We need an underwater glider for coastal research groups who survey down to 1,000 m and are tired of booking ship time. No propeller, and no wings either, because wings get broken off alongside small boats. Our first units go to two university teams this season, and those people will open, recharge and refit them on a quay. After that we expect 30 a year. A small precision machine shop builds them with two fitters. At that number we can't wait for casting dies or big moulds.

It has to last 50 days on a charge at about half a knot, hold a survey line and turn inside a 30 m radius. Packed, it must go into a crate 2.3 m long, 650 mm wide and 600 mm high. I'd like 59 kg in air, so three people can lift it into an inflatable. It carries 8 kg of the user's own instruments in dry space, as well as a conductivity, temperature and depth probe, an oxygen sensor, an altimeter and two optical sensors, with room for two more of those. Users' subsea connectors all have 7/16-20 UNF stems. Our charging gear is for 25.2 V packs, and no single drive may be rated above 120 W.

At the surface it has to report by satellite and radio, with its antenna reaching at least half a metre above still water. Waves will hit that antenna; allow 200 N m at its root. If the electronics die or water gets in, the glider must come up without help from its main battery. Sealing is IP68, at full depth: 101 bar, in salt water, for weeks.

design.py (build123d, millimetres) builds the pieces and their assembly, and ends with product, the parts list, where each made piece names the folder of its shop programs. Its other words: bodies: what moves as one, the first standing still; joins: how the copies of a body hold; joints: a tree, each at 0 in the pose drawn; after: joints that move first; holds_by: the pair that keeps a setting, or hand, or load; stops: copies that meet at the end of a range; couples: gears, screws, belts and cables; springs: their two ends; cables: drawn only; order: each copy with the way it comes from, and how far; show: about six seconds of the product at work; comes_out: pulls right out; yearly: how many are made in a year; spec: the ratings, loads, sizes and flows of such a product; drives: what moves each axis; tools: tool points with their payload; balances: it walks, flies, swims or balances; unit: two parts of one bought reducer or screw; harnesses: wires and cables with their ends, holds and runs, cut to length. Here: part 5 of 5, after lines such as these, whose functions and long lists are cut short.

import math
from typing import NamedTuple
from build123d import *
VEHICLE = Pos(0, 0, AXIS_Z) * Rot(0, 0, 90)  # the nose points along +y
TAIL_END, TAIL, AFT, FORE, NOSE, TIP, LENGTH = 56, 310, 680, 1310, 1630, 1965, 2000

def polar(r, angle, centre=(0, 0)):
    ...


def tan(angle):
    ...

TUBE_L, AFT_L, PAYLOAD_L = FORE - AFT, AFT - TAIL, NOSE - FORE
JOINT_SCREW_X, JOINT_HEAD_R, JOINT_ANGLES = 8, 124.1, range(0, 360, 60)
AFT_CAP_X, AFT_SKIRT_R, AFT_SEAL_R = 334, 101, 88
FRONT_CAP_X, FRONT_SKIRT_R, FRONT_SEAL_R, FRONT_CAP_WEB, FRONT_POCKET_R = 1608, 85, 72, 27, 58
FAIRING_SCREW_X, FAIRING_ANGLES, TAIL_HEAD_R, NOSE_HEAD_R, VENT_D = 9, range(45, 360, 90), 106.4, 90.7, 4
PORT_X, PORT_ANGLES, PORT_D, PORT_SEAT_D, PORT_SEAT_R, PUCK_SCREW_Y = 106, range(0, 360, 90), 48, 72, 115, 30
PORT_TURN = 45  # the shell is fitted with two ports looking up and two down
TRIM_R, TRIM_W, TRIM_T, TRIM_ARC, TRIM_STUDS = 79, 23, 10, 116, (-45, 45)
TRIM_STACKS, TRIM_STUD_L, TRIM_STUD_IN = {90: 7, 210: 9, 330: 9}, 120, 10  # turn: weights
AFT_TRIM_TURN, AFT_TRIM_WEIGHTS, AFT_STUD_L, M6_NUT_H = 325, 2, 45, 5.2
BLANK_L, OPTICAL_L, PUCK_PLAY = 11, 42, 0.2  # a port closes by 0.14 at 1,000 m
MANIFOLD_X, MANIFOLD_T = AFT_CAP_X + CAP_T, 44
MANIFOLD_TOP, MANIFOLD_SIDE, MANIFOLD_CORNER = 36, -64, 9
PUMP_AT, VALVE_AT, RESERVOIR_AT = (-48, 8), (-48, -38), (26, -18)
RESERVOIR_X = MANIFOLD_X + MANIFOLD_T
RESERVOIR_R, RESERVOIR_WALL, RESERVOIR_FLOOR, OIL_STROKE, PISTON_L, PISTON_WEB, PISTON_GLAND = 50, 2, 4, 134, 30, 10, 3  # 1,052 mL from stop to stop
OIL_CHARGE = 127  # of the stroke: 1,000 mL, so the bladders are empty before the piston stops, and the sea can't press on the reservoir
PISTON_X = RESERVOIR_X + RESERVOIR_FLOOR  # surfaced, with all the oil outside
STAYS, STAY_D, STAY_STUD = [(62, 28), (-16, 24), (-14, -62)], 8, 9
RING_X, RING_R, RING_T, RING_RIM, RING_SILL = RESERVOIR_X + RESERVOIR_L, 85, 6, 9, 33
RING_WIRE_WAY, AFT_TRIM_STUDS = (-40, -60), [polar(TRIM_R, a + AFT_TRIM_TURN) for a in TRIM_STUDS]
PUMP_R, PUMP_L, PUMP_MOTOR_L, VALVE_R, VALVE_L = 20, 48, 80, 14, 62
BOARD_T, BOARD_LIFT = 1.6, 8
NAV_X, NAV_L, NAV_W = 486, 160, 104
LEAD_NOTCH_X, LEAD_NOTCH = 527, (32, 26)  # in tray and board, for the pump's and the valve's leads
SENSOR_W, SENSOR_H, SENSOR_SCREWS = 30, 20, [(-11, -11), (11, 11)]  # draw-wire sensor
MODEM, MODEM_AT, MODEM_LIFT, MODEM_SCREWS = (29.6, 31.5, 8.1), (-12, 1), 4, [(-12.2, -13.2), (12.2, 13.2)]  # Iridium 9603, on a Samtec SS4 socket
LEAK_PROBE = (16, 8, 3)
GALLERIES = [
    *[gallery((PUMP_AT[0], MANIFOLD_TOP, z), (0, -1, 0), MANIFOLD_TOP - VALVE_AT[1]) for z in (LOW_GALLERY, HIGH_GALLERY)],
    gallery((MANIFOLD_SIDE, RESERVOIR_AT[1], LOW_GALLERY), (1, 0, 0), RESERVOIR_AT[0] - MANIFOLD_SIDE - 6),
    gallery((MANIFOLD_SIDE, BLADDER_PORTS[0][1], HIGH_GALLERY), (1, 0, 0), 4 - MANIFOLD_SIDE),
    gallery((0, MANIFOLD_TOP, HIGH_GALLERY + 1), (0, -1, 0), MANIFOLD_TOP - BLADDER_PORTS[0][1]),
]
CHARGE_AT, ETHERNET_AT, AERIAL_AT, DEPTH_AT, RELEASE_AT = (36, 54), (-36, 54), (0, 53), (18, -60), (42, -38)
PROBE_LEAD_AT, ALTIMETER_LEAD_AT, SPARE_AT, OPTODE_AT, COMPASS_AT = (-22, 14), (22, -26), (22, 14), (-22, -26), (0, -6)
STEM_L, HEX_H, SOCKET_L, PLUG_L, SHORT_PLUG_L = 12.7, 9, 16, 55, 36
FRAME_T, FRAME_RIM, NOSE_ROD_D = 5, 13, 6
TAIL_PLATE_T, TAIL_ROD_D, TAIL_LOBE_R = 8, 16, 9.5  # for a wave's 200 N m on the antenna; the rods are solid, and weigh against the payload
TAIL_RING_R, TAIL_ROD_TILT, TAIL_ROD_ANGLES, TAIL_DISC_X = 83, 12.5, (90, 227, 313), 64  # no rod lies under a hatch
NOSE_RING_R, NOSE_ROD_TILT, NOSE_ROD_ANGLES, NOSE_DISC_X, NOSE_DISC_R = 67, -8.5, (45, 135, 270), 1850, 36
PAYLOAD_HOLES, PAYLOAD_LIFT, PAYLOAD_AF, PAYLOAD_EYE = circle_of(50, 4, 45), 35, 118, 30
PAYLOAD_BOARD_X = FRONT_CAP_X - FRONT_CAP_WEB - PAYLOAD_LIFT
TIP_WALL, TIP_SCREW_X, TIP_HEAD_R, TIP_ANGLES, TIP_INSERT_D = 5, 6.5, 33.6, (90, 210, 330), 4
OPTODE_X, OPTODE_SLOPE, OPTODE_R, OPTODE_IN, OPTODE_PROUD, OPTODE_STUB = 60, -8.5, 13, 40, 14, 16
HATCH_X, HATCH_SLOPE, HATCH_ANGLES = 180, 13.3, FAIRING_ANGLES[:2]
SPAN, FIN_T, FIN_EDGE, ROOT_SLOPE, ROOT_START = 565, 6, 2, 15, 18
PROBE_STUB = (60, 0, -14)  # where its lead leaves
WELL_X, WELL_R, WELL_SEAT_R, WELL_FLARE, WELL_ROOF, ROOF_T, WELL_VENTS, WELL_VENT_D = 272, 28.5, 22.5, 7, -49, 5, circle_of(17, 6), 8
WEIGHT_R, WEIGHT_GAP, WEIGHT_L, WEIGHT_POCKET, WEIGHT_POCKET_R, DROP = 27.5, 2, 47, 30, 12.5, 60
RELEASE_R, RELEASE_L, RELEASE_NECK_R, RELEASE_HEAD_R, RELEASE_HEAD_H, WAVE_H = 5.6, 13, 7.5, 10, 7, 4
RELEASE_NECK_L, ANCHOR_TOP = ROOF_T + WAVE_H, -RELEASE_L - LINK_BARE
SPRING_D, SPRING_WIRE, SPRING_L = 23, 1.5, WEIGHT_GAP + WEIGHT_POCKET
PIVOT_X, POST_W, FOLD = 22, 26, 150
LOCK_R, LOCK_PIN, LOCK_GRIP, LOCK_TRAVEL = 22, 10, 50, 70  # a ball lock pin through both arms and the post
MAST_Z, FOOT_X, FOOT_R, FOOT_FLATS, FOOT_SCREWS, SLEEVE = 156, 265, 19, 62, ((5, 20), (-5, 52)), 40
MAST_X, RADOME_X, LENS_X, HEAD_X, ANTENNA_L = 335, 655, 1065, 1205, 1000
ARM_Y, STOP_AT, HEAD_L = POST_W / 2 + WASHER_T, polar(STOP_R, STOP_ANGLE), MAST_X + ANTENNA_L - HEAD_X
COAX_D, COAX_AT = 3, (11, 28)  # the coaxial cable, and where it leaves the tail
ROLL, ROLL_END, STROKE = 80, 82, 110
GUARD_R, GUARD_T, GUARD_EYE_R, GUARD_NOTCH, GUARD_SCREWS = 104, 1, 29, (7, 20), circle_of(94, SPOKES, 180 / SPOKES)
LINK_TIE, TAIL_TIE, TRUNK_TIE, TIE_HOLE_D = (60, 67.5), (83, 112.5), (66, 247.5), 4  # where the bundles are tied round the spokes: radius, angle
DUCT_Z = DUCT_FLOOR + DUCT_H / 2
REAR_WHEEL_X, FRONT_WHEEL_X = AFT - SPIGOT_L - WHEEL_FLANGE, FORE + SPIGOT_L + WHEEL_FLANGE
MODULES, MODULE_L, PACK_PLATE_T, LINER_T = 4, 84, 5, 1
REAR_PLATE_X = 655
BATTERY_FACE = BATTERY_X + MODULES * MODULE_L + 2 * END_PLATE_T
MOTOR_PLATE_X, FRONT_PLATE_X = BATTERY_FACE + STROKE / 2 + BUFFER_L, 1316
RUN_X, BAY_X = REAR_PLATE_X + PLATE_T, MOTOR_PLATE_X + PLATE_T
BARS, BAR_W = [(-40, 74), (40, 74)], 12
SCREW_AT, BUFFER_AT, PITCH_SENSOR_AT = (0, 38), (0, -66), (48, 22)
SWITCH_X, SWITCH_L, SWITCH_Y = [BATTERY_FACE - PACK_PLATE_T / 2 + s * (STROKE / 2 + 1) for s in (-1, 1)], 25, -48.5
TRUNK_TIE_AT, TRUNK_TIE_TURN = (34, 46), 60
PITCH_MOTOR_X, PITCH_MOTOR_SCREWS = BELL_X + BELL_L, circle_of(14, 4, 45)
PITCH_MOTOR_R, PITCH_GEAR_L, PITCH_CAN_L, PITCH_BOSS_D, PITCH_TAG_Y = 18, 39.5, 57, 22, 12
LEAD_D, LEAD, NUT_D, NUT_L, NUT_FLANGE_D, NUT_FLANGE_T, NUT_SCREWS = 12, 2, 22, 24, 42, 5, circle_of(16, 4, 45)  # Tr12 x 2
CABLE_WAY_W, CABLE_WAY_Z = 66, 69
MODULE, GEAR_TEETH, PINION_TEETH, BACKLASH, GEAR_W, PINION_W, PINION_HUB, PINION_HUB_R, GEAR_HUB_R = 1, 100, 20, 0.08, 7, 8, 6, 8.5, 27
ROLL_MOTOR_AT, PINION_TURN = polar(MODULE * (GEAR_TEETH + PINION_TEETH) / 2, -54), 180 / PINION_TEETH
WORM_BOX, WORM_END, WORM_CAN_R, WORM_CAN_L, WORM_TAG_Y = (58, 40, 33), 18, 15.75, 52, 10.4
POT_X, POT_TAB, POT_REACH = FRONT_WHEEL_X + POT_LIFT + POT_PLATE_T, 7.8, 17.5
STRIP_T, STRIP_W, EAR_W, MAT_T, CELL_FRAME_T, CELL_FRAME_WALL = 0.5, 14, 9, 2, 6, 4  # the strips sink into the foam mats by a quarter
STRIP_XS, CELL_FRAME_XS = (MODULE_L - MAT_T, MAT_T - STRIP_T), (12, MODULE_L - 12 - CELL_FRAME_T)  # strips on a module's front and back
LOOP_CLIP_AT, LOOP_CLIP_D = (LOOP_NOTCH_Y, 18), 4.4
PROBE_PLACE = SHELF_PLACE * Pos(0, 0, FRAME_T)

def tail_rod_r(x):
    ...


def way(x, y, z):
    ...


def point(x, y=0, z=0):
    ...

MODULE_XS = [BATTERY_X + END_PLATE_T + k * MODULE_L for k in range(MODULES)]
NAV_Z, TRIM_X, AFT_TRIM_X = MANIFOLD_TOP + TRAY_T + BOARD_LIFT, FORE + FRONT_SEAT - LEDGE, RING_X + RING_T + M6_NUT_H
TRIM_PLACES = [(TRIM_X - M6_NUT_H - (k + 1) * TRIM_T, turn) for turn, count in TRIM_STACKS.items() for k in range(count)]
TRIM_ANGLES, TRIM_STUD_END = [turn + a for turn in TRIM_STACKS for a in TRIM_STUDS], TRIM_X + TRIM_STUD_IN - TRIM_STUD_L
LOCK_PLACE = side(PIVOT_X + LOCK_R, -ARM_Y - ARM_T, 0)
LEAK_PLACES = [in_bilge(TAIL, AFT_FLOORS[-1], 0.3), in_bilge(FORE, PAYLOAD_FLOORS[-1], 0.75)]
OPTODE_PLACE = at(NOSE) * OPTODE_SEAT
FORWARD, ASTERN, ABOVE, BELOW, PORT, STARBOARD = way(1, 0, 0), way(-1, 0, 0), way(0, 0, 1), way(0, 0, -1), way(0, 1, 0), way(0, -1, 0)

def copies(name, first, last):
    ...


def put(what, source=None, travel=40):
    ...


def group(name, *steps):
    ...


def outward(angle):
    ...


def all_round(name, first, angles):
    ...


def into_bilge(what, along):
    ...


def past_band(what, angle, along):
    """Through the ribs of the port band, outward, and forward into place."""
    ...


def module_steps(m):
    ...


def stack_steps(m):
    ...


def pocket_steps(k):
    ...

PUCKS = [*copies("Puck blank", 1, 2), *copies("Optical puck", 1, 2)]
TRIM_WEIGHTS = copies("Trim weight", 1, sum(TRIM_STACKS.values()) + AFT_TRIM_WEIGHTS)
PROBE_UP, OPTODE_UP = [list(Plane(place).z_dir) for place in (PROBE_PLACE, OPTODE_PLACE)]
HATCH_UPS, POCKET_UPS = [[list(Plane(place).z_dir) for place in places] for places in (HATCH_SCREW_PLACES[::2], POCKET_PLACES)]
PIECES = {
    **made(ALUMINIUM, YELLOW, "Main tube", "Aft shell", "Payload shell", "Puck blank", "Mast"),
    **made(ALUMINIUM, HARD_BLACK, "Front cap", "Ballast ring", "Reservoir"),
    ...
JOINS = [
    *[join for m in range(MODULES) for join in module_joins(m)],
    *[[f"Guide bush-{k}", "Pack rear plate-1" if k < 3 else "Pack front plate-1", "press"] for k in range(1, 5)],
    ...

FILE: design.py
BODIES = {
    "hull": ["Main tube-1"],
    "cage": [
        "Rear plate-1", "Motor plate-1", "Front plate-1", "Rear stub-1", "Front stub-1", *copies("Rear stub screw", 1, 4), *copies("Front stub screw", 1, 4),
        *copies("Guide rod", 1, 2), *copies("Tie bar", 1, 2), *copies("Pillar", 1, 4), *copies("Cage screw", 1, 16), *copies("Buffer", 1, 2),
        *copies("End switch", 1, 2), *copies("Switch nut", 1, 2), *copies("Roll bearing inner", 1, 2), *copies("Screw bearing outer", 1, 2), "Potentiometer shaft-1", "Hub screw-2",
        "Circlip-1", "Bearing shim-1", "Motor bell-1", *copies("Bell screw", 1, 3), "Pitch gearbox-1", "Pitch motor-1", *copies("Pitch motor screw", 1, 4),
        "Roll gearbox-1", "Roll motor-1", *copies("Roll motor screw", 1, 4), "Travel sensor-1", *copies("Sensor screw", 1, 2),
        "Actuator board-1", *copies("Standoff", 5, 8), *copies("Board screw", 5, 8), "Roll post-3", "Cage post screw-1",
    ],
    "battery": [
        "Pack rear plate-1", "Pack front plate-1", *copies("Guide bush", 1, 4), *copies("Pack rod", 1, 3), *copies("Pack screw", 1, 6), *copies("Cell frame", 1, 8), *copies("Cell mat", 1, 8),
        *copies("Bus tube", 1, 24), *copies("Bus rod", 1, 8), *copies("Bus washer", 1, 16), *copies("Bus nut", 1, 16),
        *[copy for name in ("Short bus tube", "Long bus tube", "Short rear tube", "Long rear tube") for copy in copies(name, 1, 4)],
        *copies("Cell", 1, 28), *copies("Link strip", 1, 24), *copies("End tab", 1, 8), "Lead nut-1", *copies("Nut screw", 1, 4),
        "Battery board-1", *copies("Standoff", 1, 4), *copies("Board screw", 1, 4), "Wire anchor-1", *copies("Pack liner", 1, 2),
    ],
    "lead screw": ["Lead screw-1", *copies("Screw bearing inner", 1, 2), "Coupling-1", *copies("Coupling screw", 1, 2), "Pitch shaft-1"],
    "pinion": ["Roll shaft-1", "Roll pinion-1", "Hub screw-1"],
    "pump rotor": ["Pump rotor-1"],
    "piston": ["Piston-1", "Piston ring-1", *copies("Wear ring", 1, 2), "Wire anchor-2"],
    "antenna": [
        *copies("Antenna arm", 1, 2), "Stop pin-1", "Pivot bolt-1", "Pivot shim-1", "Pivot nut-1", "Pivot washer-1", *copies("Friction washer", 1, 2), *copies("Disc spring", 1, 2), "Mast foot-1", *copies("Arm screw", 1, 4),
        "Mast-1", "Radome collar-1", "Radome-1", "Strobe lens-1", "Antenna core-1", "Antenna head-1",
    ],
    "lock pin": ["Lock pin-1"],
    "weight": ["Drop weight-1", "Weight screw-1", "Release anchor-1", "Release link-1"],
}

ORDER = [
    *[group(f"bus {k}", put(f"Bus rod-{k}"), put(f"Bus washer-{k}", ASTERN), put(f"Bus nut-{k}", ASTERN)) for k in range(1, 9)],
    *[group(f"module {m + 1}", *module_steps(m)) for m in range(MODULES)],
    group("pack front", put("Pack front plate-1"), put("Pack liner-2", ASTERN), put(copies("Guide bush", 3, 4), FORWARD), put([*copies("Standoff", 1, 4), "Wire anchor-1"], FORWARD)),
    group("pack", put("Pack rear plate-1"), put("Pack liner-1", FORWARD), put(copies("Guide bush", 1, 2), ASTERN), put(copies("Pack rod", 1, 3), FORWARD), put(copies("Pack screw", 1, 3), ASTERN),
          *[step for m in range(MODULES) for step in stack_steps(m)],
          put("@pack front", FORWARD, 60), put(copies("Pack screw", 4, 6), FORWARD), put("Battery board-1", FORWARD), put(copies("Board screw", 1, 4), FORWARD),
          # The modules are stacked on eight nylon mandrels, which the bus rods push out one at a time once the pack is closed and fused
          put([*copies("Long rear tube", 1, 4), *copies("Short rear tube", 1, 4)], ASTERN, 100),
          *[step for k in range(1, 9) for step in (put(f"@bus {k}", ASTERN, 380), put(f"Bus washer-{k + 8}", FORWARD), put(f"Bus nut-{k + 8}", FORWARD))],
          put(["Lead screw-1", "Lead nut-1"], FORWARD, 460), put(copies("Nut screw", 1, 4), FORWARD, 120),
          put(["Screw bearing inner-1", "Screw bearing outer-1"], ASTERN), put(["Screw bearing inner-2", "Screw bearing outer-2"], FORWARD)),

    group("motor plate", put("Motor plate-1"), put("Buffer-2", ASTERN),
          put(copies("Pillar", 1, 4), FORWARD), put(copies("Cage screw", 5, 8), ASTERN), put("Travel sensor-1", FORWARD, 170), put(copies("Sensor screw", 1, 2), FORWARD, 170),
          put(copies("Standoff", 5, 8), FORWARD, 170), put("Actuator board-1", FORWARD, 170), put(copies("Board screw", 5, 8), FORWARD, 170)),
    group("pitch drive", put(["Pitch gearbox-1", "Pitch motor-1", "Pitch shaft-1"]), put("Motor bell-1", ASTERN), put(copies("Pitch motor screw", 1, 4), ASTERN, 60),
          put("Coupling-1", ASTERN), put("Coupling screw-2", ABOVE)),
    group("gear and bearing", put("Roll gear-1"), put(["Roll bearing inner-2", "Roll bearing outer-2"], FORWARD)),
    group("roll drive", put("Front plate-1"), put("Front stub-1", FORWARD), put(copies("Front stub screw", 1, 4), ASTERN), put(["Roll gearbox-1", "Roll motor-1", "Roll shaft-1"], ASTERN),
          put(copies("Roll motor screw", 1, 4), FORWARD, 60), put("Roll pinion-1", FORWARD, 60), put("Hub screw-1", outward(PINION_TURN), 70),
          put("@gear and bearing", FORWARD, 60), put(["Circlip-1", "Roll post-3"], FORWARD), put("Cage post screw-1", ASTERN)),
    group("front wheel", put("Spoked wheel-2"), put(copies("Roll post", 1, 2), ASTERN), put(copies("Wheel post screw", 1, 2), FORWARD)),
    group("cage", put("Rear plate-1"), put("Rear stub-1", ASTERN), put([*copies("Rear stub screw", 1, 4), "Buffer-1", "Bearing shim-1"], FORWARD), put(["Roll bearing inner-1", "Roll bearing outer-1"], ASTERN),
          put([*copies("Guide rod", 1, 2), *copies("Tie bar", 1, 2)], FORWARD), put(copies("Cage screw", 1, 4), ASTERN),
          put(copies("End switch", 1, 2), STARBOARD, 70), put(copies("Switch nut", 1, 2), PORT, 20),
          put("@pack", FORWARD, 520), put("@motor plate", FORWARD, 60), put(copies("Cage screw", 9, 12), FORWARD, 170),
          put("@pitch drive", FORWARD, 170), put(copies("Bell screw", 1, 3), FORWARD, 170), put("Coupling screw-1", ABOVE, 70),
          put("@roll drive", FORWARD, 60), put(copies("Cage screw", 13, 16), FORWARD, 70)),
    group("roll sensor", put("Potentiometer plate-1"), put(["Potentiometer-1", "Potentiometer shaft-1"], FORWARD), put("Potentiometer nut-1", ASTERN)),

    group("manifold", put("Manifold-1"), put(copies("Oil port ring", 1, 2), ASTERN),
          *[put(f"{name}-{k + 1}", way(0, -hole.along[0], -hole.along[1])) for k, hole in enumerate(GALLERIES) for name in ("Plug seal", "Gallery plug")]),
    group("piston", put("Piston-1"), put("Piston ring-1", ASTERN), put("Wear ring-1", ASTERN), put("Wear ring-2", FORWARD), put("Wire anchor-2", FORWARD)),
    group("reservoir", put("Reservoir-1"), put("Neck ring-1", ASTERN), put("@piston", FORWARD, 180)),
    *[group(f"bladder {k}", put(f"Bladder-{k}"), put(f"Ear clamp-{k}", FORWARD)) for k in (1, 2)],
    group("navigation", put("Navigation board-1"), put(copies("Modem spacer", 1, 2), ABOVE), put("Satellite modem-1", ABOVE), put(copies("Modem screw", 1, 2), ABOVE), put(copies("Modem nut", 1, 2), BELOW)),
    group("ballast unit", put("Aft cap-1"), put("Aft cap ring-1", FORWARD), put("Aft cap ring-2", FORWARD), put([*copies("Face ring", 1, 5), *copies("Nipple seal", 1, 2)], ASTERN),
          put(["Charge socket-1", "Data socket-1", "Antenna socket-1", "Release socket-1", "Depth sensor-1", "Anode-1", *copies("Bladder nipple", 1, 2)], ASTERN),
          put("@manifold", FORWARD), put(copies("Manifold screw", 1, 3), FORWARD, 60), put(copies("Stay", 1, 3), FORWARD),
          put("Return valve-1", FORWARD, 200), put(["Pump-1", "Pump rotor-1"], FORWARD, 200), put("@reservoir", FORWARD, 200),
          put("Ballast ring-1", FORWARD), put(copies("Stay screw", 1, 3), FORWARD), put("Travel sensor-2", FORWARD), put(copies("Sensor screw", 3, 4), FORWARD),
          put("Board tray-1", FORWARD, 220), put(copies("Tray screw", 1, 2), ABOVE, 80), put(copies("Tray screw", 3, 4), FORWARD),
          put(copies("Standoff", 9, 12), ABOVE, 80), put("@navigation", ABOVE, 80), put(copies("Board screw", 9, 12), ABOVE, 80),
          put([*copies("Standoff", 13, 16), *copies("Aft trim stud", 1, 2)], FORWARD), put(copies("Stud nut", 1, 2), FORWARD, 60), put("Abort board-1", FORWARD), put(copies("Board screw", 13, 16), FORWARD),
          put("@bladder 1", ASTERN), put("@bladder 2", ASTERN)),
    group("aft section", put("Aft shell-1"), into_bilge("Leak probe-1", 120), put("@ballast unit", ASTERN, 340), put(copies("Cap screw", 1, 6), ASTERN, 200),
          *[put(name, FORWARD, 120) for name in TRIM_WEIGHTS[-AFT_TRIM_WEIGHTS:]], put(copies("Trim nut", 7, 8), FORWARD, 80)),

    group("payload unit", put("Front cap-1"), put("Front cap ring-1", ASTERN), put("Front cap ring-2", ASTERN), put(copies("Face ring", 6, 11), FORWARD), put("Compass-1", FORWARD),
          put([*copies("Bulkhead connector", 1, 4), "Vacuum valve-1", "Anode-2"], FORWARD), put("Dummy plug-1", FORWARD, 120),
          put(copies("Payload standoff", 1, 4), ASTERN), put("Payload board-1", ASTERN), put(copies("Board screw", 17, 20), ASTERN)),
    *[group(f"puck {k + 1}", put(PUCKS[k]), put(f"Puck ring-{k + 1}", outward(a + PORT_TURN + 180), 50)) for k, a in enumerate(PORT_ANGLES)],
    group("payload section", put("Payload shell-1"), into_bilge("Leak probe-2", -200),
          *[past_band(f"{name}-{k}", a, along) for name, first, along in (("Trim stud", 1, TRIM_STUD_IN + 4), ("Stud nut", 3, TRIM_X - TRIM_STUD_END + 2)) for k, a in enumerate(TRIM_ANGLES, first)],
          *[past_band(name, turn, x + TRIM_T - TRIM_STUD_END + 2) for name, (x, turn) in zip(TRIM_WEIGHTS, TRIM_PLACES)],
          *[past_band(f"Trim nut-{2 * k + j}", turn + a, TRIM_X - M6_NUT_H - count * TRIM_T - TRIM_STUD_END + 2) for k, (turn, count) in enumerate(TRIM_STACKS.items()) for j, a in enumerate(TRIM_STUDS, 1)],
          put("@payload unit", FORWARD, 100), put(copies("Cap screw", 7, 12), FORWARD, 140),
          *[put(what, outward(a + PORT_TURN), 70) for k, a in enumerate(PORT_ANGLES) for what in (f"@puck {k + 1}", copies("Puck screw", 2 * k + 1, 2 * k + 2))]),

    group("nose frame", put("Nose ring-1"), put(copies("Nose rod", 1, 3), FORWARD), put("Nose disc-1", FORWARD), put("Probe shelf-1", PROBE_UP),
          put("Altimeter-1", FORWARD), put(copies("Altimeter screw", 1, 3), ASTERN, 30)),
    group("nose tip", put("Nose tip-1"), *all_round("Tip insert", 1, TIP_ANGLES)),
    group("nose", put("Nose fairing-1"), *all_round("Insert", 5, FAIRING_ANGLES), put("Nose float-1", ASTERN, 330), *pocket_steps(2), *pocket_steps(3), put("Insert-17", OPTODE_UP),
          put("@nose tip", FORWARD), *all_round("Tip screw", 1, TIP_ANGLES)),
    group("tail frame", put("Tail ring-1"), put(copies("Tail rod", 1, 3), ASTERN), put("Tail disc-1", ASTERN), put("Hinge post-1", ASTERN), put(copies("Post screw", 1, 2), FORWARD, 340)),
    group("tail", put("Tail fairing-1"), *all_round("Insert", 1, FAIRING_ANGLES), *[put(copies("Insert", 2 * k + 9, 2 * k + 10), up) for k, up in enumerate(HATCH_UPS)],
          *pocket_steps(0), *pocket_steps(1), put("Wave spring-1", ABOVE, 15), put(["Release-1", "Release cathode-1", "Release link-1", "Release anchor-1"], ABOVE, 45),
          put("Release clip-1", BELOW, 90), put("Ejector spring-1", BELOW, 90), put("Drop weight-1", BELOW, 90), put("Weight screw-1", BELOW),
          *[put(name, way(-tan(ROOT_SLOPE), *polar(1, a))) for name, a in (("Side fin-1", 0), ("Side fin-2", 180), ("Upright fin-1", 90), ("Upright fin-2", 270))],
          put(copies("Fin screw", 1, 4), ABOVE), put(copies("Fin nut", 1, 4), BELOW), put(copies("Fin screw", 5, 8), STARBOARD), put(copies("Fin nut", 5, 8), PORT)),
    group("antenna top", put("Strobe lens-1"), put("Antenna core-1", FORWARD, 370), put("Antenna head-1", FORWARD, 130)),
    group("antenna", put("Mast foot-1"), put("Mast-1", FORWARD, 50), put("Radome collar-1", FORWARD, 50), put("Radome-1", FORWARD, 50), put("@antenna top", FORWARD, 220),
          put("Antenna arm-1", STARBOARD), put(copies("Arm screw", 1, 2), STARBOARD), put("Pivot shim-1", STARBOARD), put("Pivot bolt-1", STARBOARD, 80), put("Friction washer-1", PORT, 70)),

    put("Main tube-1"),
    *[put(f"Joint ring-{k}", ASTERN if k < 3 else FORWARD) for k in range(1, 5)],
    put("Spoked wheel-1", ASTERN), put(copies("Wheel screw", 1, 8), ASTERN),
    put("@cage", FORWARD, 720), put("@front wheel", FORWARD, 60), put([*copies("Wheel screw", 9, 16), *copies("Gear screw", 1, 4), *copies("Long standoff", 1, 2)], FORWARD),
    put("Cable duct-1", FORWARD, 730), put("Wheel guard-1", ASTERN), put(copies("Guard screw", 1, 8), ASTERN), put("Wheel guard-2", FORWARD), put(copies("Guard screw", 9, 16), FORWARD),
    put("@roll sensor", FORWARD), put(copies("Potentiometer screw", 1, 2), FORWARD), put("Hub screw-2", ABOVE, 130),
    put("@aft section", ASTERN, 60), *all_round("Joint screw", 1, JOINT_ANGLES),
    put("@payload section", FORWARD, 90), *all_round("Joint screw", 7, JOINT_ANGLES),
    put("@nose frame", FORWARD, 120), put(copies("Nose ring screw", 1, 3), FORWARD, 320), put(copies("Wet plug", 1, 3), FORWARD, 20),
    put("@nose", FORWARD, 310), *all_round("Fairing screw", 5, FAIRING_ANGLES), put("Oxygen optode-1", OPTODE_UP, 70), put("Fairing screw-13", OPTODE_UP),
    put("CTD probe-1", PROBE_UP, 80), put(copies("Probe screw", 1, 2), PROBE_UP, 70),
    put("@tail frame", ASTERN, 220), put(copies("Tail ring screw", 1, 6), ASTERN, 340),
    {"put": ["Antenna plug-1"], "path": [way(-16, 0, 0), way(0, 100, 60)]}, {"put": ["Release plug-1"], "path": [way(-16, 0, 0), way(0, -30, 0), way(0, 0, -80)]},
    put("@tail", ASTERN, 320), *all_round("Fairing screw", 1, FAIRING_ANGLES), put("Eye bolt-1", BELOW, 20),
    *[{"put": [name], "path": [way(-40, 0, 0), way(0, *polar(80, a))]} for name, a in zip(("Run plug-1", "Data cap-1"), HATCH_ANGLES)],  # through the hatches
    *[put(what, up) for k, up in enumerate(HATCH_UPS) for what in (f"Tail hatch-{k + 1}", copies("Fairing screw", 2 * k + 9, 2 * k + 10))],
    put("@antenna", STARBOARD, 80), put(["Friction washer-2", "Stop pin-1"], PORT, 50), put("Antenna arm-2", PORT), put(copies("Arm screw", 3, 4), PORT),
    *[put(name, PORT) for name in ("Pivot washer-1", "Disc spring-1", "Disc spring-2", "Pivot nut-1")],
    put("Lock pin-1", STARBOARD, LOCK_TRAVEL),
]


def plug(board, ref, **more):
    return {"board": f"{board} board-1", "ref": ref, **more}


def lead(copy, place, out, by="lead", **more):
    return {"on": copy, "by": by, "at": point(*place), "out": out, **more}


def inline(turn, mate, **more):
    """Half of the plug pair on the front wheel's spoke, where the payload section parts from the hull."""
    return lead("Wheel guard-2", (FRONT_WHEEL_X + GUARD_T + 3.5, *polar(56, INLINE_SPOKE)), outward(INLINE_SPOKE + turn), "JST SM 5", row=outward(INLINE_SPOKE + 90), mates=mate, **more)


def tie(copy, place, along=FORWARD, **more):
    return {"tie": copy, "at": point(*place), "along": along, **more}


def spoke_tie(k, place, r, **more):
    """Round a spoke of the rear (1) or the front wheel (2), through its guard, for a bundle of radius r."""
    x = REAR_WHEEL_X - GUARD_T - r if k == 1 else FRONT_WHEEL_X + GUARD_T + r
    return tie(f"Wheel guard-{k}", (x, *polar(*place)), outward(place[1]), **more)


def taped(copy, place, along=FORWARD):
    return {"by": "tape", "on": copy, "at": point(*place), "along": along}


def run(*steps, cover="twisted"):
    return {"via": [point(*step) if isinstance(step, tuple) else step for step in steps], **({"cover": cover} if cover else {})}


def wires(nets, size=None, amps=0.05, first=1, to="b"):
    """Wires from end a, pin first and on, to the pins of another end."""
    return [[net, f"a.{first + k}", f"{to}.{k + 1}", f"{size or SIGNAL} {colour(net, k)}", amps] for k, net in enumerate(nets.split())]


def colour(net, k):
    return "black" if "GND" in net else "red" if net[-1] == "V" or net in ("+3V3", "CHARGE") else ("white", "yellow", "green", "blue", "orange", "violet")[k]


def pigtail(name, after, a, b, length, way_points, rows):
    return {"name": name, "after": after, "ends": {"a": a, "b": b}, "runs": [run("a", length, *way_points, "b")], "wires": rows}


def jumper(name, a, b, length, way_point):
    return {"name": name, "after": "Board screw-9", "ends": {"a": a, "b": b}, "runs": [run("a", length, way_point, "b", cover=None)],
            "cables": [{"kind": "coax 1.13", "d": 1.13, "from": "a", "to": "b", "amps": 0.1}]}


def aft_pigtail(name, ref, socket_y, copy, place, length, rows):
    """From the navigation board, in an arch over the manifold, into a penetrator's bore."""
    arch = [(NAV_X - NAV_L / 2, socket_y, NAV_Z + 26), (MANIFOLD_X + 8, *place)]
    return pigtail(name, "Board screw-9", plug("Navigation", ref, fitted_in_place=True), lead(copy, (AFT_CAP_X + STEM_L, *place), FORWARD), length, arch, rows)


def port_nets(port):
    return f"{port}_12V GND {port}_OUT {port}_IN"


def port_wires(port):
    return wires(port_nets(port), amps=0.1)


def front_pigtail(port, ref, copy, place, length):
    """From the payload board, through its eye, into a penetrator's bore."""
    y, z = -place[0], place[1]
    u, v = math.copysign(1, y), math.copysign(1, z)
    through = [(PAYLOAD_BOARD_X - 22, 16 * u, 8 * v), (PAYLOAD_BOARD_X, 6 * u, 6 * v), (PAYLOAD_BOARD_X + PAYLOAD_LIFT - 6, y, z)]
    return pigtail(f"{port} leads", "Board screw-17", plug("Payload", ref, keyed=NUMBERED, fitted_in_place=True), lead(copy, (FRONT_CAP_X - STEM_L, y, z), ASTERN), length, through, port_wires(port))


def puck_pigtail(k, length):
    angle = PORT_ANGLES[k + 1] + PORT_TURN
    back = lead(f"Optical puck-{k}", (FORE + PORT_X, *polar(PORT_SEAT_R - OPTICAL_L, angle)), outward(angle + 180))
    return pigtail(f"Puck {k} leads", "Puck screw-7", plug("Payload", f"J{5 + k}", keyed=NUMBERED), back, length, [(FORE + PORT_X + 25, *polar(42, angle))], port_wires(f"PUCK{k}"))


def leak_pigtail(name, after, socket, k, length, way_points):
    top = Plane(VEHICLE.inverse() * LEAK_PLACES[k - 1]).offset(LEAK_PROBE[2])
    return pigtail(name, after, socket, lead(f"Leak probe-{k}", tuple(top.origin), way(*top.z_dir)), length, way_points, wires("LEAK GND"))


def tail_tie(k, x, beside):
    """On a tail rod's flank, beside it to port."""
    angle = TAIL_ROD_ANGLES[k - 1]
    y, z = polar(tail_rod_r(x), angle)
    return tie(f"Tail rod-{k}", (x, y + beside, z), way(1, *polar(tan(TAIL_ROD_TILT), angle)))


def subsea(nets, d, amps):
    cores = [[net, str(k + 1), str(k + 1), colour(net, k), amps] for k, net in enumerate(nets.split())]
    return {"kind": f"{len(cores)}x0.25 polyurethane subsea cable", "d": d, "cores": cores}


def wet_cable(name, socket, wet_plug, tip, out, other, steps, cable, holds=(), **more):
    return {"name": name, "after": wet_plug, "ends": {"a": lead(socket, tip, out, "mould", drawn=wet_plug, **more), "b": other},
            "holds": dict(holds), "runs": [run("a", *steps, "b", cover=None)], "cables": [{"from": "a", "to": "b", **cable}]}


POWER, SIGNAL, NUMBERED = "AWG20 silicone", "AWG26 silicone", "numbered sleeves; all ports have one pin order"
AFT_PLUG_X, FRONT_TIP_X, INLINE_SPOKE = AFT_CAP_X - HEX_H - 2, FRONT_CAP_X + HEX_H + 2 + PLUG_L, TAIL_TIE[1]
BAR_TOP, TRUNK_TIES = (BARS[1][0] - 3, BARS[1][1] + BAR_W / 2 + 2.2), range(1130, 700, -105)
PITCH_TAG_X, ROLL_TAG_Y = PITCH_MOTOR_X + PITCH_GEAR_L + PITCH_CAN_L + 4, ROLL_MOTOR_AT[0] + WORM_END - WORM_BOX[0] - WORM_CAN_L - 6
ROLL_TAG_X = FRONT_PLATE_X - WORM_BOX[2] / 2
OPTODE_LEAD = tuple((VEHICLE.inverse() * OPTODE_PLACE * Pos(-5, 0, 4 - OPTODE_IN - OPTODE_STUB)).position)
PROBE_LEAD = tuple((VEHICLE.inverse() * PROBE_PLACE * Pos(*PROBE_STUB)).position)

# Rails: +24V (21 to 29.4 V, 4.7 A at most) from the battery, through its protection switches and a slow 6.3 A fuse, by the battery loop to
#   the actuator board and by the trunk to the navigation board; from there by quick fuses to the pump (5 A), the valve and the payload link (1 A each).
#   Each board steps down its own +3V3; +5V (1.5 A, at the surface only) feeds modem and strobe, +12V (0.5 A) the sensors. The charger, 4.5 A, comes in by a 6.3 A fuse and a diode.
#   +9V is the abort board's own cell, which feeds nothing but that board and the release.
# The run plug enables the converters by the line ON and arms the abort board: without it both bridges, the pump and the valve are off.
# The pump and the end switches get their 24 V through high-side switches, which the processors close only for a stroke.
# Pitch and roll motor: a DRV8871 each, limited to 0.5 and 0.8 A to spare bearings and teeth, actuator J3 and J4. End switches J5, pitch sensor J6.
# Pump: its own controller, navigation J3. Valve: a MOSFET, J9. Oil sensor J10, depth J7, roll sensor J2. Release: a MOSFET in each lead, so that it floats until fired, abort J2. Leak probes: abort J3 and payload J9.
# CTD, optode, altimeter and two pucks: RS-232 ports, each switched and fused, payload J2 to J7. Compass J8.
HARNESSES = [
    {"name": "Battery loop", "after": "Cage screw-13",
     "ends": {"a": plug("Battery", "J1"), "b": plug("Actuator", "J1")},
     "holds": {"clip": {"by": "Cell frame-7", "at": point(MODULE_XS[-1] + CELL_FRAME_XS[0] + CELL_FRAME_T / 2, *LOOP_CLIP_AT), "along": FORWARD},
               "gearbox": taped("Pitch gearbox-1", (1218, -PITCH_MOTOR_R - 2.4, SCREW_AT[1]), ABOVE),
               **{name: tie("Tie bar-1", (x, BARS[0][0], BARS[0][1] - BAR_W / 2 - 2.4)) for name, x in (("bar", 1040), ("bar end", 1120))}},
     "runs": [run("a", 116, (1096, -37, 36), (1083, -42, 42), (1050, -42, 24), "clip", 175, (985, -42, 18), (958, -41, 42), (985, -40, 65), "bar", 81, "bar end",
                  130, (1150, -30, 68), (1165, -24, 73), (1200, -24, 68), "gearbox", 70, (1214, -20, -3), "b", cover="braid")],
     "wires": [["+24V", "a.4", "b.1", f"{POWER} red", 4.7], ["PACK_GND>GND", "a.1", "b.2", f"{POWER} black", 4.7],
               ["PACK_RX", "a.2", "b.3", f"{SIGNAL} green", 0.01], ["PACK_TX", "a.3", "b.4", f"{SIGNAL} blue", 0.01]]},
    {"name": "Trunk", "after": "Cage screw-13",
     "ends": {"a": plug("Actuator", "J2"), "b": plug("Navigation", "J1")},
     "holds": {"gearbox": taped("Pitch gearbox-1", (1226, PITCH_MOTOR_R + 2.2, SCREW_AT[1]), ABOVE), "plate": tie("Rear plate-1", (RUN_X + 2.2, *TRUNK_TIE_AT), outward(TRUNK_TIE_TURN)),
               **{f"bar {x}": tie("Tie bar-2", (x, *BAR_TOP)) for x in TRUNK_TIES}, "spoke": spoke_tie(1, TRUNK_TIE, 2.2, after="Guard screw-1")},
     "runs": [run("a", 80, (1218, 33, -6), "gearbox", 135, (1204, 26, 76), (1165, 26, 85), *[step for x in TRUNK_TIES for step in (f"bar {x}", 106)][:-1],
                  85, (690, 28, 80), (672, 31, 62), "plate", 165, (673, 22, 20), (672, 7, 4), (655, 0, 0), (638, 0, 0), (623, -4, -10), (623, -14, -34), "spoke",
                  305, (626, -45, -76), (622, -72, -56), (620, -84, -10), (620, -74, 48), (622, -42, 84), (620, -10, 82), (602, -12, 56), "b")],  # the service loop lets the aft section stand 220 off
     "wires": [["+24V", "a.1", "b.1", f"{POWER} red", 4.7], ["GND", "a.4", "b.4", f"{POWER} black", 4.7],
               ["CANH", "a.2", "b.2", f"{SIGNAL} yellow", 0.05], ["CANL", "a.3", "b.3", f"{SIGNAL} green", 0.05], ["ON", "a.5", "b.5", f"{SIGNAL} orange", 0.01]]},
    # The link is threaded through its duct on the bench, before its housings go on
    {"name": "Payload link", "after": "Guard screw-9",
     "ends": {"a": plug("Navigation", "J2", fitted_in_place=True), "b": inline(180, "Payload tail.a"), "roll": lead("Potentiometer-1", (POT_X + 3.8, 0, 1.5 - POT_REACH), FORWARD, "solder", row=PORT, pitch=5)},
     "holds": {"rear spoke": spoke_tie(1, LINK_TIE, 1.7), "spoke": spoke_tie(2, LINK_TIE, 1.7)},
     "runs": [run("a", 310, (562, 9, 68), (590, 9, 66), (610, 6, 48), (618, 10, 10), (620, 36, -22), (622, 64, -8), (626, 48, 20), (630, 22, 32), "rear spoke"),
              run("rear spoke", 850, (630, 29, 72), (624, 16, 88), *[(x, 0, DUCT_Z) for x in (REAR_WHEEL_X - 4, AFT, (AFT + FORE) / 2, FORE, FRONT_WHEEL_X + 4)], (1366, 16, 88), (1360, 29, 72), "spoke") | {"in": "Cable duct-1"},
              run("spoke", 110, (1380, 16, 32), (1398, 6, 5), (1394, 0, -14), "roll"),
              run("spoke", 62, (1360, 2, 32), "b")],
     "wires": [*wires("LINK_24V>+24V GND CANH CANL ON", "AWG26 PTFE", 0.3), *wires("+3V3 ROLL GND", "AWG26 PTFE", first=6, to="roll")]},
    # The tail hangs 180 out of the payload section, and is plugged to the link and tied while the section stands 200 off
    {"name": "Payload tail", "after": "Board screw-17",
     "ends": {"a": inline(0, "Payload link.b", after="Joint screw-6"), "b": plug("Payload", "J1")},
     "holds": {"spoke": spoke_tie(2, TAIL_TIE, 1.4, after="Joint screw-6")},
     "runs": [run("a", 16, "spoke", 390, (1366, -44, 84), (1372, -54, 56), (1400, -54, 32), (1432, -48, 0), (1448, -12, -20), (1460, 28, -8), (1474, 40, 26), (1505, 10, 52), "b")],
     "wires": wires("+24V GND CANH CANL ON", "AWG26 PTFE", 0.3)},
    {"name": "End switch leads", "after": "Cage screw-13",
     "ends": {"a": plug("Actuator", "J5"), **{end: lead(f"End switch-{k + 1}", (SWITCH_X[k], SWITCH_Y + SWITCH_L, BARS[0][1]), PORT) for k, end in enumerate("bc")}},
     "holds": {"bar": tie("Tie bar-1", (1085, -BAR_TOP[0], BAR_TOP[1] - 1)), "way": taped("Motor plate-1", (BAY_X - 4, 8, CABLE_WAY_Z + 1.8))},
     "runs": [run("a", 125, (1200, 24, 4), (1200, 26, 44), (1188, 14, 68), "way", 105, (1135, -6, 84), "bar", 75, (1040, -14, 80), "b"), run("way", 50, (1146, -2, 73), "c")],
     "wires": [*wires("SENSE_24V GND END_AFT"), *wires("SENSE_24V GND END_FORE", first=4, to="c")]},
    {"name": "Pitch motor leads", "after": "Coupling screw-1",
     "ends": {"a": plug("Actuator", "J3"), "b": lead("Pitch motor-1", (PITCH_TAG_X, 0, SCREW_AT[1] - 1.6), BELOW, "solder", row=PORT, pitch=2 * PITCH_TAG_Y)},
     "holds": {"can": tie("Pitch motor-1", (1265, 0, SCREW_AT[1] - PITCH_MOTOR_R - 1.4))},
     "runs": [run("a", 85, "can", 60, (1292, 0, 12), "b")], "wires": wires("PITCH_A PITCH_B", "AWG22 silicone", 0.5)},
    {"name": "Roll motor leads", "after": "Cage screw-13",
     "ends": {"a": plug("Actuator", "J4"), "b": lead("Roll motor-1", (ROLL_TAG_X - 1.4, ROLL_TAG_Y, ROLL_MOTOR_AT[1]), ASTERN, "solder", row=ABOVE, pitch=2 * WORM_TAG_Y)},
     "holds": {"pillar": tie("Pillar-3", (1240, *polar(76.5, 200)))},
     "runs": [run("a", 62, "pillar", 70, "b")], "wires": [["ROLL_A", "a.1", "b.1", "AWG22 silicone white", 0.8], ["ROLL_B", "a.3", "b.2", "AWG22 silicone yellow", 0.8]]},
    pigtail("Pitch sensor leads", "Board screw-5", plug("Actuator", "J6"), lead("Travel sensor-1", (BAY_X + SENSOR_H, *PITCH_SENSOR_AT), FORWARD), 75, [(1206, 52, -3)], wires("+3V3 PITCH GND")),

    pigtail("Pump leads", "Board screw-9", plug("Navigation", "J3"), lead("Pump-1", (LEAD_NOTCH_X, PUMP_AT[0], PUMP_AT[1] + PUMP_R), ABOVE), 70, [(LEAD_NOTCH_X, -33, 75), (LEAD_NOTCH_X, -46, 55)],
            [*wires("PUMP_24V GND", POWER, 3.6), *wires("- - PUMP_RUN PUMP_TACHO")[2:]]),
    {"name": "Valve leads", "after": "Board screw-9",
     "ends": {"a": plug("Navigation", "J9"), "b": lead("Return valve-1", (RESERVOIR_X + VALVE_L, *VALVE_AT), FORWARD)},
     "holds": {"pump": taped("Pump-1", (505, PUMP_AT[0] - PUMP_R - 1.4, PUMP_AT[1]), ABOVE)},
     "runs": [run("a", 90, (512, -36, 68), (514, -47, 48), (509, -60, 30), "pump", 80, (495, -58, -30), "b")], "wires": wires("COIL_24V VALVE", "AWG24 silicone", 0.35)},
    pigtail("Oil sensor leads", "Board screw-9", plug("Navigation", "J10"), lead("Travel sensor-2", (590, 22, RESERVOIR_AT[1] + SENSOR_W / 2), ABOVE), 110, [(564, 27, 66), (588, 24, 52)], wires("+3V3 OIL GND")),
    aft_pigtail("Charge leads", "J4", 32, "Charge socket-1", CHARGE_AT, 92, [*wires("CHARGE GND", POWER, 4.5), *wires("- - KEY")[2:]]),
    aft_pigtail("Ethernet leads", "J5", -30, "Data socket-1", ETHERNET_AT, 88, wires("ETH_TXP ETH_TXN ETH_RXP ETH_RXN")),
    {"name": "Depth sensor leads", "after": "Board screw-9",
     "ends": {"a": plug("Navigation", "J7", fitted_in_place=True), "b": lead("Depth sensor-1", (AFT_CAP_X + STEM_L, *DEPTH_AT), FORWARD)},
     "holds": {"top": taped("Manifold-1", (380, 54, MANIFOLD_TOP + 1.8), PORT), "flank": taped("Manifold-1", (380, 45.8, -16), BELOW)},
     "runs": [run("a", 80, (402, 14, 68), (384, 22, 50), (380, 38, 41), "top", 84, (380, 72, 30), (380, 66, 12), "flank", 80, (381, 34, -44), (372, 20, -59), "b")],
     "wires": wires("+3V3 GND SDA SCL DEPTH_READY")},
    jumper("Antenna lead", plug("Navigation", "J6", exit=STARBOARD), lead("Antenna socket-1", (AFT_CAP_X + STEM_L, *AERIAL_AT), FORWARD), 85, (398, -16, 54)),
    jumper("Modem jumper", plug("Navigation", "J11", exit=FORWARD), lead("Satellite modem-1", (464, -4, NAV_Z + BOARD_T + MODEM_LIFT + MODEM[2]), ABOVE, "U.FL", exit=ASTERN), 35, (449, 3, 58)),
    pigtail("Abort link", "Board screw-13", plug("Navigation", "J8"), plug("Abort", "J1"), 125, [(564, -31, 64), (590, -34, 56), (610, -38, 25)], wires("GND KEY BEAT DROP ALARM RESERVE")),
    {"name": "Release leads", "after": "Board screw-13",
     "ends": {"a": plug("Abort", "J2", fitted_in_place=True), "b": lead("Release socket-1", (AFT_CAP_X + STEM_L, *RELEASE_AT), FORWARD)},
     "holds": {f"stay {x}": tie("Stay-3", (x, STAYS[2][0] - STAY_D / 2 - 1.5, STAYS[2][1])) for x in (530, 440)} | {"manifold": taped("Manifold-1", (396, 13, -55), outward(42))},
     "runs": [run("a", 105, (608, -41, -55), (600, -41, -61), (RING_X, *RING_WIRE_WAY), "stay 530", 91, "stay 440", 72, (408, -14, -72), (398, -3, -70), "manifold", 80, (390, 38, -37), (372, *RELEASE_AT), "b")],
     "wires": wires("BURN RELEASE", "AWG24 silicone", 0.2)},
    leak_pigtail("Aft leak leads", "Cap screw-1", plug("Abort", "J3"), 1, 125, [(608, -56, -58), (606, -52, -85), (605, -18, -102)]),

    front_pigtail("CTD", "J2", "Bulkhead connector-2", PROBE_LEAD_AT, 100),
    front_pigtail("OPTODE", "J3", "Bulkhead connector-4", OPTODE_AT, 105),
    front_pigtail("SPARE", "J4", "Bulkhead connector-1", SPARE_AT, 100),
    front_pigtail("ALTIMETER", "J5", "Bulkhead connector-3", ALTIMETER_LEAD_AT, 105),
    pigtail("Compass leads", "Board screw-17", plug("Payload", "J8", fitted_in_place=True), lead("Compass-1", (FRONT_CAP_X - STEM_L, *COMPASS_AT), ASTERN),
            95, [(PAYLOAD_BOARD_X - 20, 0, 10), (PAYLOAD_BOARD_X, 0, 0)], wires("+3V3 GND SDA SCL")),
    *[puck_pigtail(k, 145) for k in (1, 2)],
    leak_pigtail("Front leak leads", "Cap screw-7", plug("Payload", "J9"), 2, 105, [(1510, 0, -54), (1482, 0, -70)]),

    # Its plug is moulded on once it is through the mast, and is passed through the post's opening in the tail fairing, which slides forward along the cable
    wet_cable("Antenna cable", "Antenna socket-1", "Antenna plug-1", (AFT_PLUG_X - PLUG_L, *AERIAL_AT), ASTERN, lead("Antenna core-1", (LENS_X - 200, 0, MAST_Z), ASTERN),
              [70, (240, 8, 54), "rod 200", 93, "rod 110", 290, (68, 13.5, 28), (TAIL_END, *COAX_AT), (25, 4, 30), (-3, -1, 46), (-4, -5, 74), (22, -9, 89), (70, -12, 85), "arm", 67, "arm end", 692, (FOOT_X, 0, MAST_Z)],
              {"kind": "coax RG316, polyurethane jacket", "d": COAX_D, "amps": 0.1},
              {**{f"rod {x}": tail_tie(1, x, (TAIL_ROD_D + COAX_D) / 2) for x in (200, 110)},
               **{name: tie("Antenna arm-1", (x, 1.6 - ARM_Y, z), way(1, 0, 0.43), after="Pivot nut-1") for name, x, z in (("arm", 125, 96), ("arm end", 185, 122))}}, fitted_in_place=True),
    # Tied half way along the fairing's travel, its last 200 reach the release with the fairing on, and with it drawn clear of the post
    wet_cable("Release cable", "Release socket-1", "Release plug-1", (AFT_PLUG_X - SHORT_PLUG_L, *RELEASE_AT), ASTERN, lead("Release-1", (WELL_X - RELEASE_HEAD_R, 0, WELL_ROOF + RELEASE_NECK_L + RELEASE_HEAD_H / 2), ASTERN),
              [79, "rod 210", 88, "rod 125", 200, (108, 0, -26), (128, -13, -31), (200, -6, -40)], subsea("BURN RELEASE", 3.5, 0.2), {f"rod {x}": tail_tie(3, x, -10) for x in (210, 125)}),
    wet_cable("CTD cable", "Bulkhead connector-2", "Wet plug-1", (FRONT_TIP_X, -PROBE_LEAD_AT[0], PROBE_LEAD_AT[1]), FORWARD, lead("CTD probe-1", PROBE_LEAD, list(-Plane(PROBE_PLACE).x_dir)),
              [170, (1705, 16, 16), (1738, -16, 10), (1768, -12, -4)], subsea(port_nets("CTD"), 4.5, 0.1)),
    # Its plug goes in through the keyhole, and is mated while the fairing stands 80 off
    wet_cable("Optode cable", "Bulkhead connector-4", "Wet plug-3", (FRONT_TIP_X, -OPTODE_AT[0], OPTODE_AT[1]), FORWARD, lead("Oxygen optode-1", OPTODE_LEAD, list(-Plane(OPTODE_PLACE).x_dir)),
              [170, (1705, 17, -28), (1732, 8, -26), (1750, 16, -10), (1732, 26, 5)], subsea(port_nets("OPTODE"), 4.5, 0.1)),
    wet_cable("Altimeter cable", "Bulkhead connector-3", "Wet plug-2", (FRONT_TIP_X, -ALTIMETER_LEAD_AT[0], ALTIMETER_LEAD_AT[1]), FORWARD, lead("Altimeter-1", (NOSE_DISC_X + FRAME_T - 12, 0, 0), ASTERN),
              [95, "rod", 100], subsea(port_nets("ALTIMETER"), 4.5, 0.1), {"rod": tie("Nose rod-3", (1760, 0, -39.5), way(1, 0, -tan(NOSE_ROD_TILT)))}),
]

product = {
    "name": "Wingless underwater glider, 1,000 m",
    "yearly": 30,
    "balances": True,
    "pieces": PIECES,
    "bodies": BODIES,
    "joins": JOINS,

    "joints": [
        {"name": "roll", "type": "hinge", "on": "hull", "moves": "cage", "at": point(REAR_PLATE_X), "axis": FORWARD, "range": [-ROLL_END, ROLL_END]},
        {"name": "pitch", "type": "slide", "on": "cage", "moves": "battery", "at": point(BATTERY_FACE, *SCREW_AT), "axis": FORWARD, "range": [-STROKE / 2, STROKE / 2]},
        {"name": "lead screw", "type": "hinge", "on": "cage", "moves": "lead screw", "at": point(MOTOR_PLATE_X, *SCREW_AT), "axis": FORWARD},
        {"name": "pinion", "type": "hinge", "on": "cage", "moves": "pinion", "at": point(FRONT_PLATE_X, *ROLL_MOTOR_AT), "axis": FORWARD},
        {"name": "pump", "type": "hinge", "on": "hull", "moves": "pump rotor", "at": point(RESERVOIR_X + PUMP_L, *PUMP_AT), "axis": FORWARD},
        # The pump draws the piston aft through 1 L of oil that isn't drawn; the hull's vacuum draws it forward once the valve opens
        {"name": "buoyancy", "type": "slide", "on": "hull", "moves": "piston", "at": point(PISTON_X, *RESERVOIR_AT), "axis": ASTERN, "range": [-OIL_STROKE, 0], "holds_by": "load"},
        {"name": "antenna", "type": "hinge", "on": "hull", "moves": "antenna", "at": point(PIVOT_X), "axis": STARBOARD, "range": [0, FOLD], "after": {"lock": LOCK_TRAVEL}, "holds_by": ["Lock pin-1", "Antenna arm-1"]},
        {"name": "lock", "type": "slide", "on": "hull", "moves": "lock pin", "at": list(LOCK_PLACE.position), "axis": STARBOARD, "range": [0, LOCK_TRAVEL], "comes_out": True},  # its balls keep it in until its button is pressed
        {"name": "drop", "type": "slide", "on": "hull", "moves": "weight", "at": point(WELL_X, 0, WELL_ROOF), "axis": BELOW, "range": [0, DROP], "comes_out": True, "holds_by": ["Release link-1", "Release-1"]},
    ],
    "stops": [
        *[{"joint": "roll", "at": angle, "between": ["Roll post-3", f"Roll post-{k}"]} for k, angle in ((1, -ROLL_END), (2, ROLL_END))],
        {"joint": "pitch", "at": -STROKE / 2, "between": ["Pack rear plate-1", "Buffer-1"]},
        {"joint": "pitch", "at": STROKE / 2, "between": ["Pack front plate-1", "Buffer-2"]},
        {"joint": "buoyancy", "at": -OIL_STROKE, "between": ["Piston-1", "Ballast ring-1"]},
        {"joint": "buoyancy", "at": 0, "between": ["Piston-1", "Reservoir-1"]},
        *[{"joint": "antenna", "at": angle, "between": ["Stop pin-1", "Hinge post-1"]} for angle in (0, FOLD)],
    ],
    "couples": [
        {"follows": "pinion", "drive": "roll", "ratio": GEAR_TEETH / PINION_TEETH, "between": ["Roll pinion-1", "Roll gear-1"]},
        {"follows": "lead screw", "drive": "pitch", "ratio": -360 / LEAD, "between": ["Lead screw-1", "Lead nut-1"], "unit": True},
    ],
    "drives": [
        {"joint": "roll", "by": ["Roll gearbox-1", "Roll shaft-1"], "rated": 15, "peak": 18, "speed": 12, "brake": True},  # no brake, but a worm that locks itself
        {"joint": "pitch", "by": ["Pitch gearbox-1", "Pitch shaft-1"], "rated": 300, "peak": 350, "speed": 3.7, "brake": True},  # no brake, but a screw that locks itself
        {"joint": "pump", "by": ["Pump-1", "Pump rotor-1"], "rated": 0.4, "peak": 0.8, "speed": 15000},  # 4.2 mL a second
    ],
    "tools": [{"on": "Payload shell-1", "at": point(FORE + PAYLOAD_L / 2), "payload_kg": 8}],  # afloat, it takes the place of the trim weights and their studs
    "springs": [{"copy": "Ejector spring-1", "from": ["hull", point(WELL_X, 0, WELL_ROOF)], "to": ["weight", point(WELL_X, 0, WELL_ROOF - SPRING_L)]}],
    "cables": [  # the measuring wires of the two travel sensors
        {"d": 0.6, "finish": "stainless steel", "through": [["cage", point(BAY_X - 4, *PITCH_SENSOR_AT), ASTERN], ["battery", point(BATTERY_FACE + 7, *PITCH_SENSOR_AT), ASTERN]]},
        {"d": 0.6, "finish": "stainless steel", "through": [["hull", point(RING_X + RING_T - 4, *RESERVOIR_AT), ASTERN], ["piston", point(PISTON_X + PISTON_WEB + 7, *RESERVOIR_AT), ASTERN]]},
    ],
    "harnesses": HARNESSES,
    "order": ORDER,
    "show": [
        {"move": {"lock": LOCK_TRAVEL}, "seconds": 0.3},
        {"move": {"antenna": FOLD}, "seconds": 1.5},
        {"move": {"lock": 0}, "seconds": 0.2},
        {"move": {"buoyancy": -OIL_CHARGE, "pitch": STROKE / 2}, "seconds": 1},  # dive
        {"move": {"roll": ROLL}, "seconds": 0.7},  # bank and turn
        {"move": {"roll": -ROLL}, "seconds": 1},
        {"move": {"buoyancy": 0, "pitch": -STROKE / 2, "roll": 0, "pump": 3600}, "seconds": 1.5},  # climb; the stroke takes the pump 10,000 turns and four minutes
        {"move": {"drop": DROP}, "seconds": 0.5},  # emergency ascent, once the link has burnt through
    ],
    "spec": {"size": [SPAN, LENGTH, None], "grams": 59000, "volts": 25.2, "watts": 120, "ip": 68,
             "loads": [{"in": "Manifold-1", "bar": 101}]},  # the hull bears the same pressure from outside
}
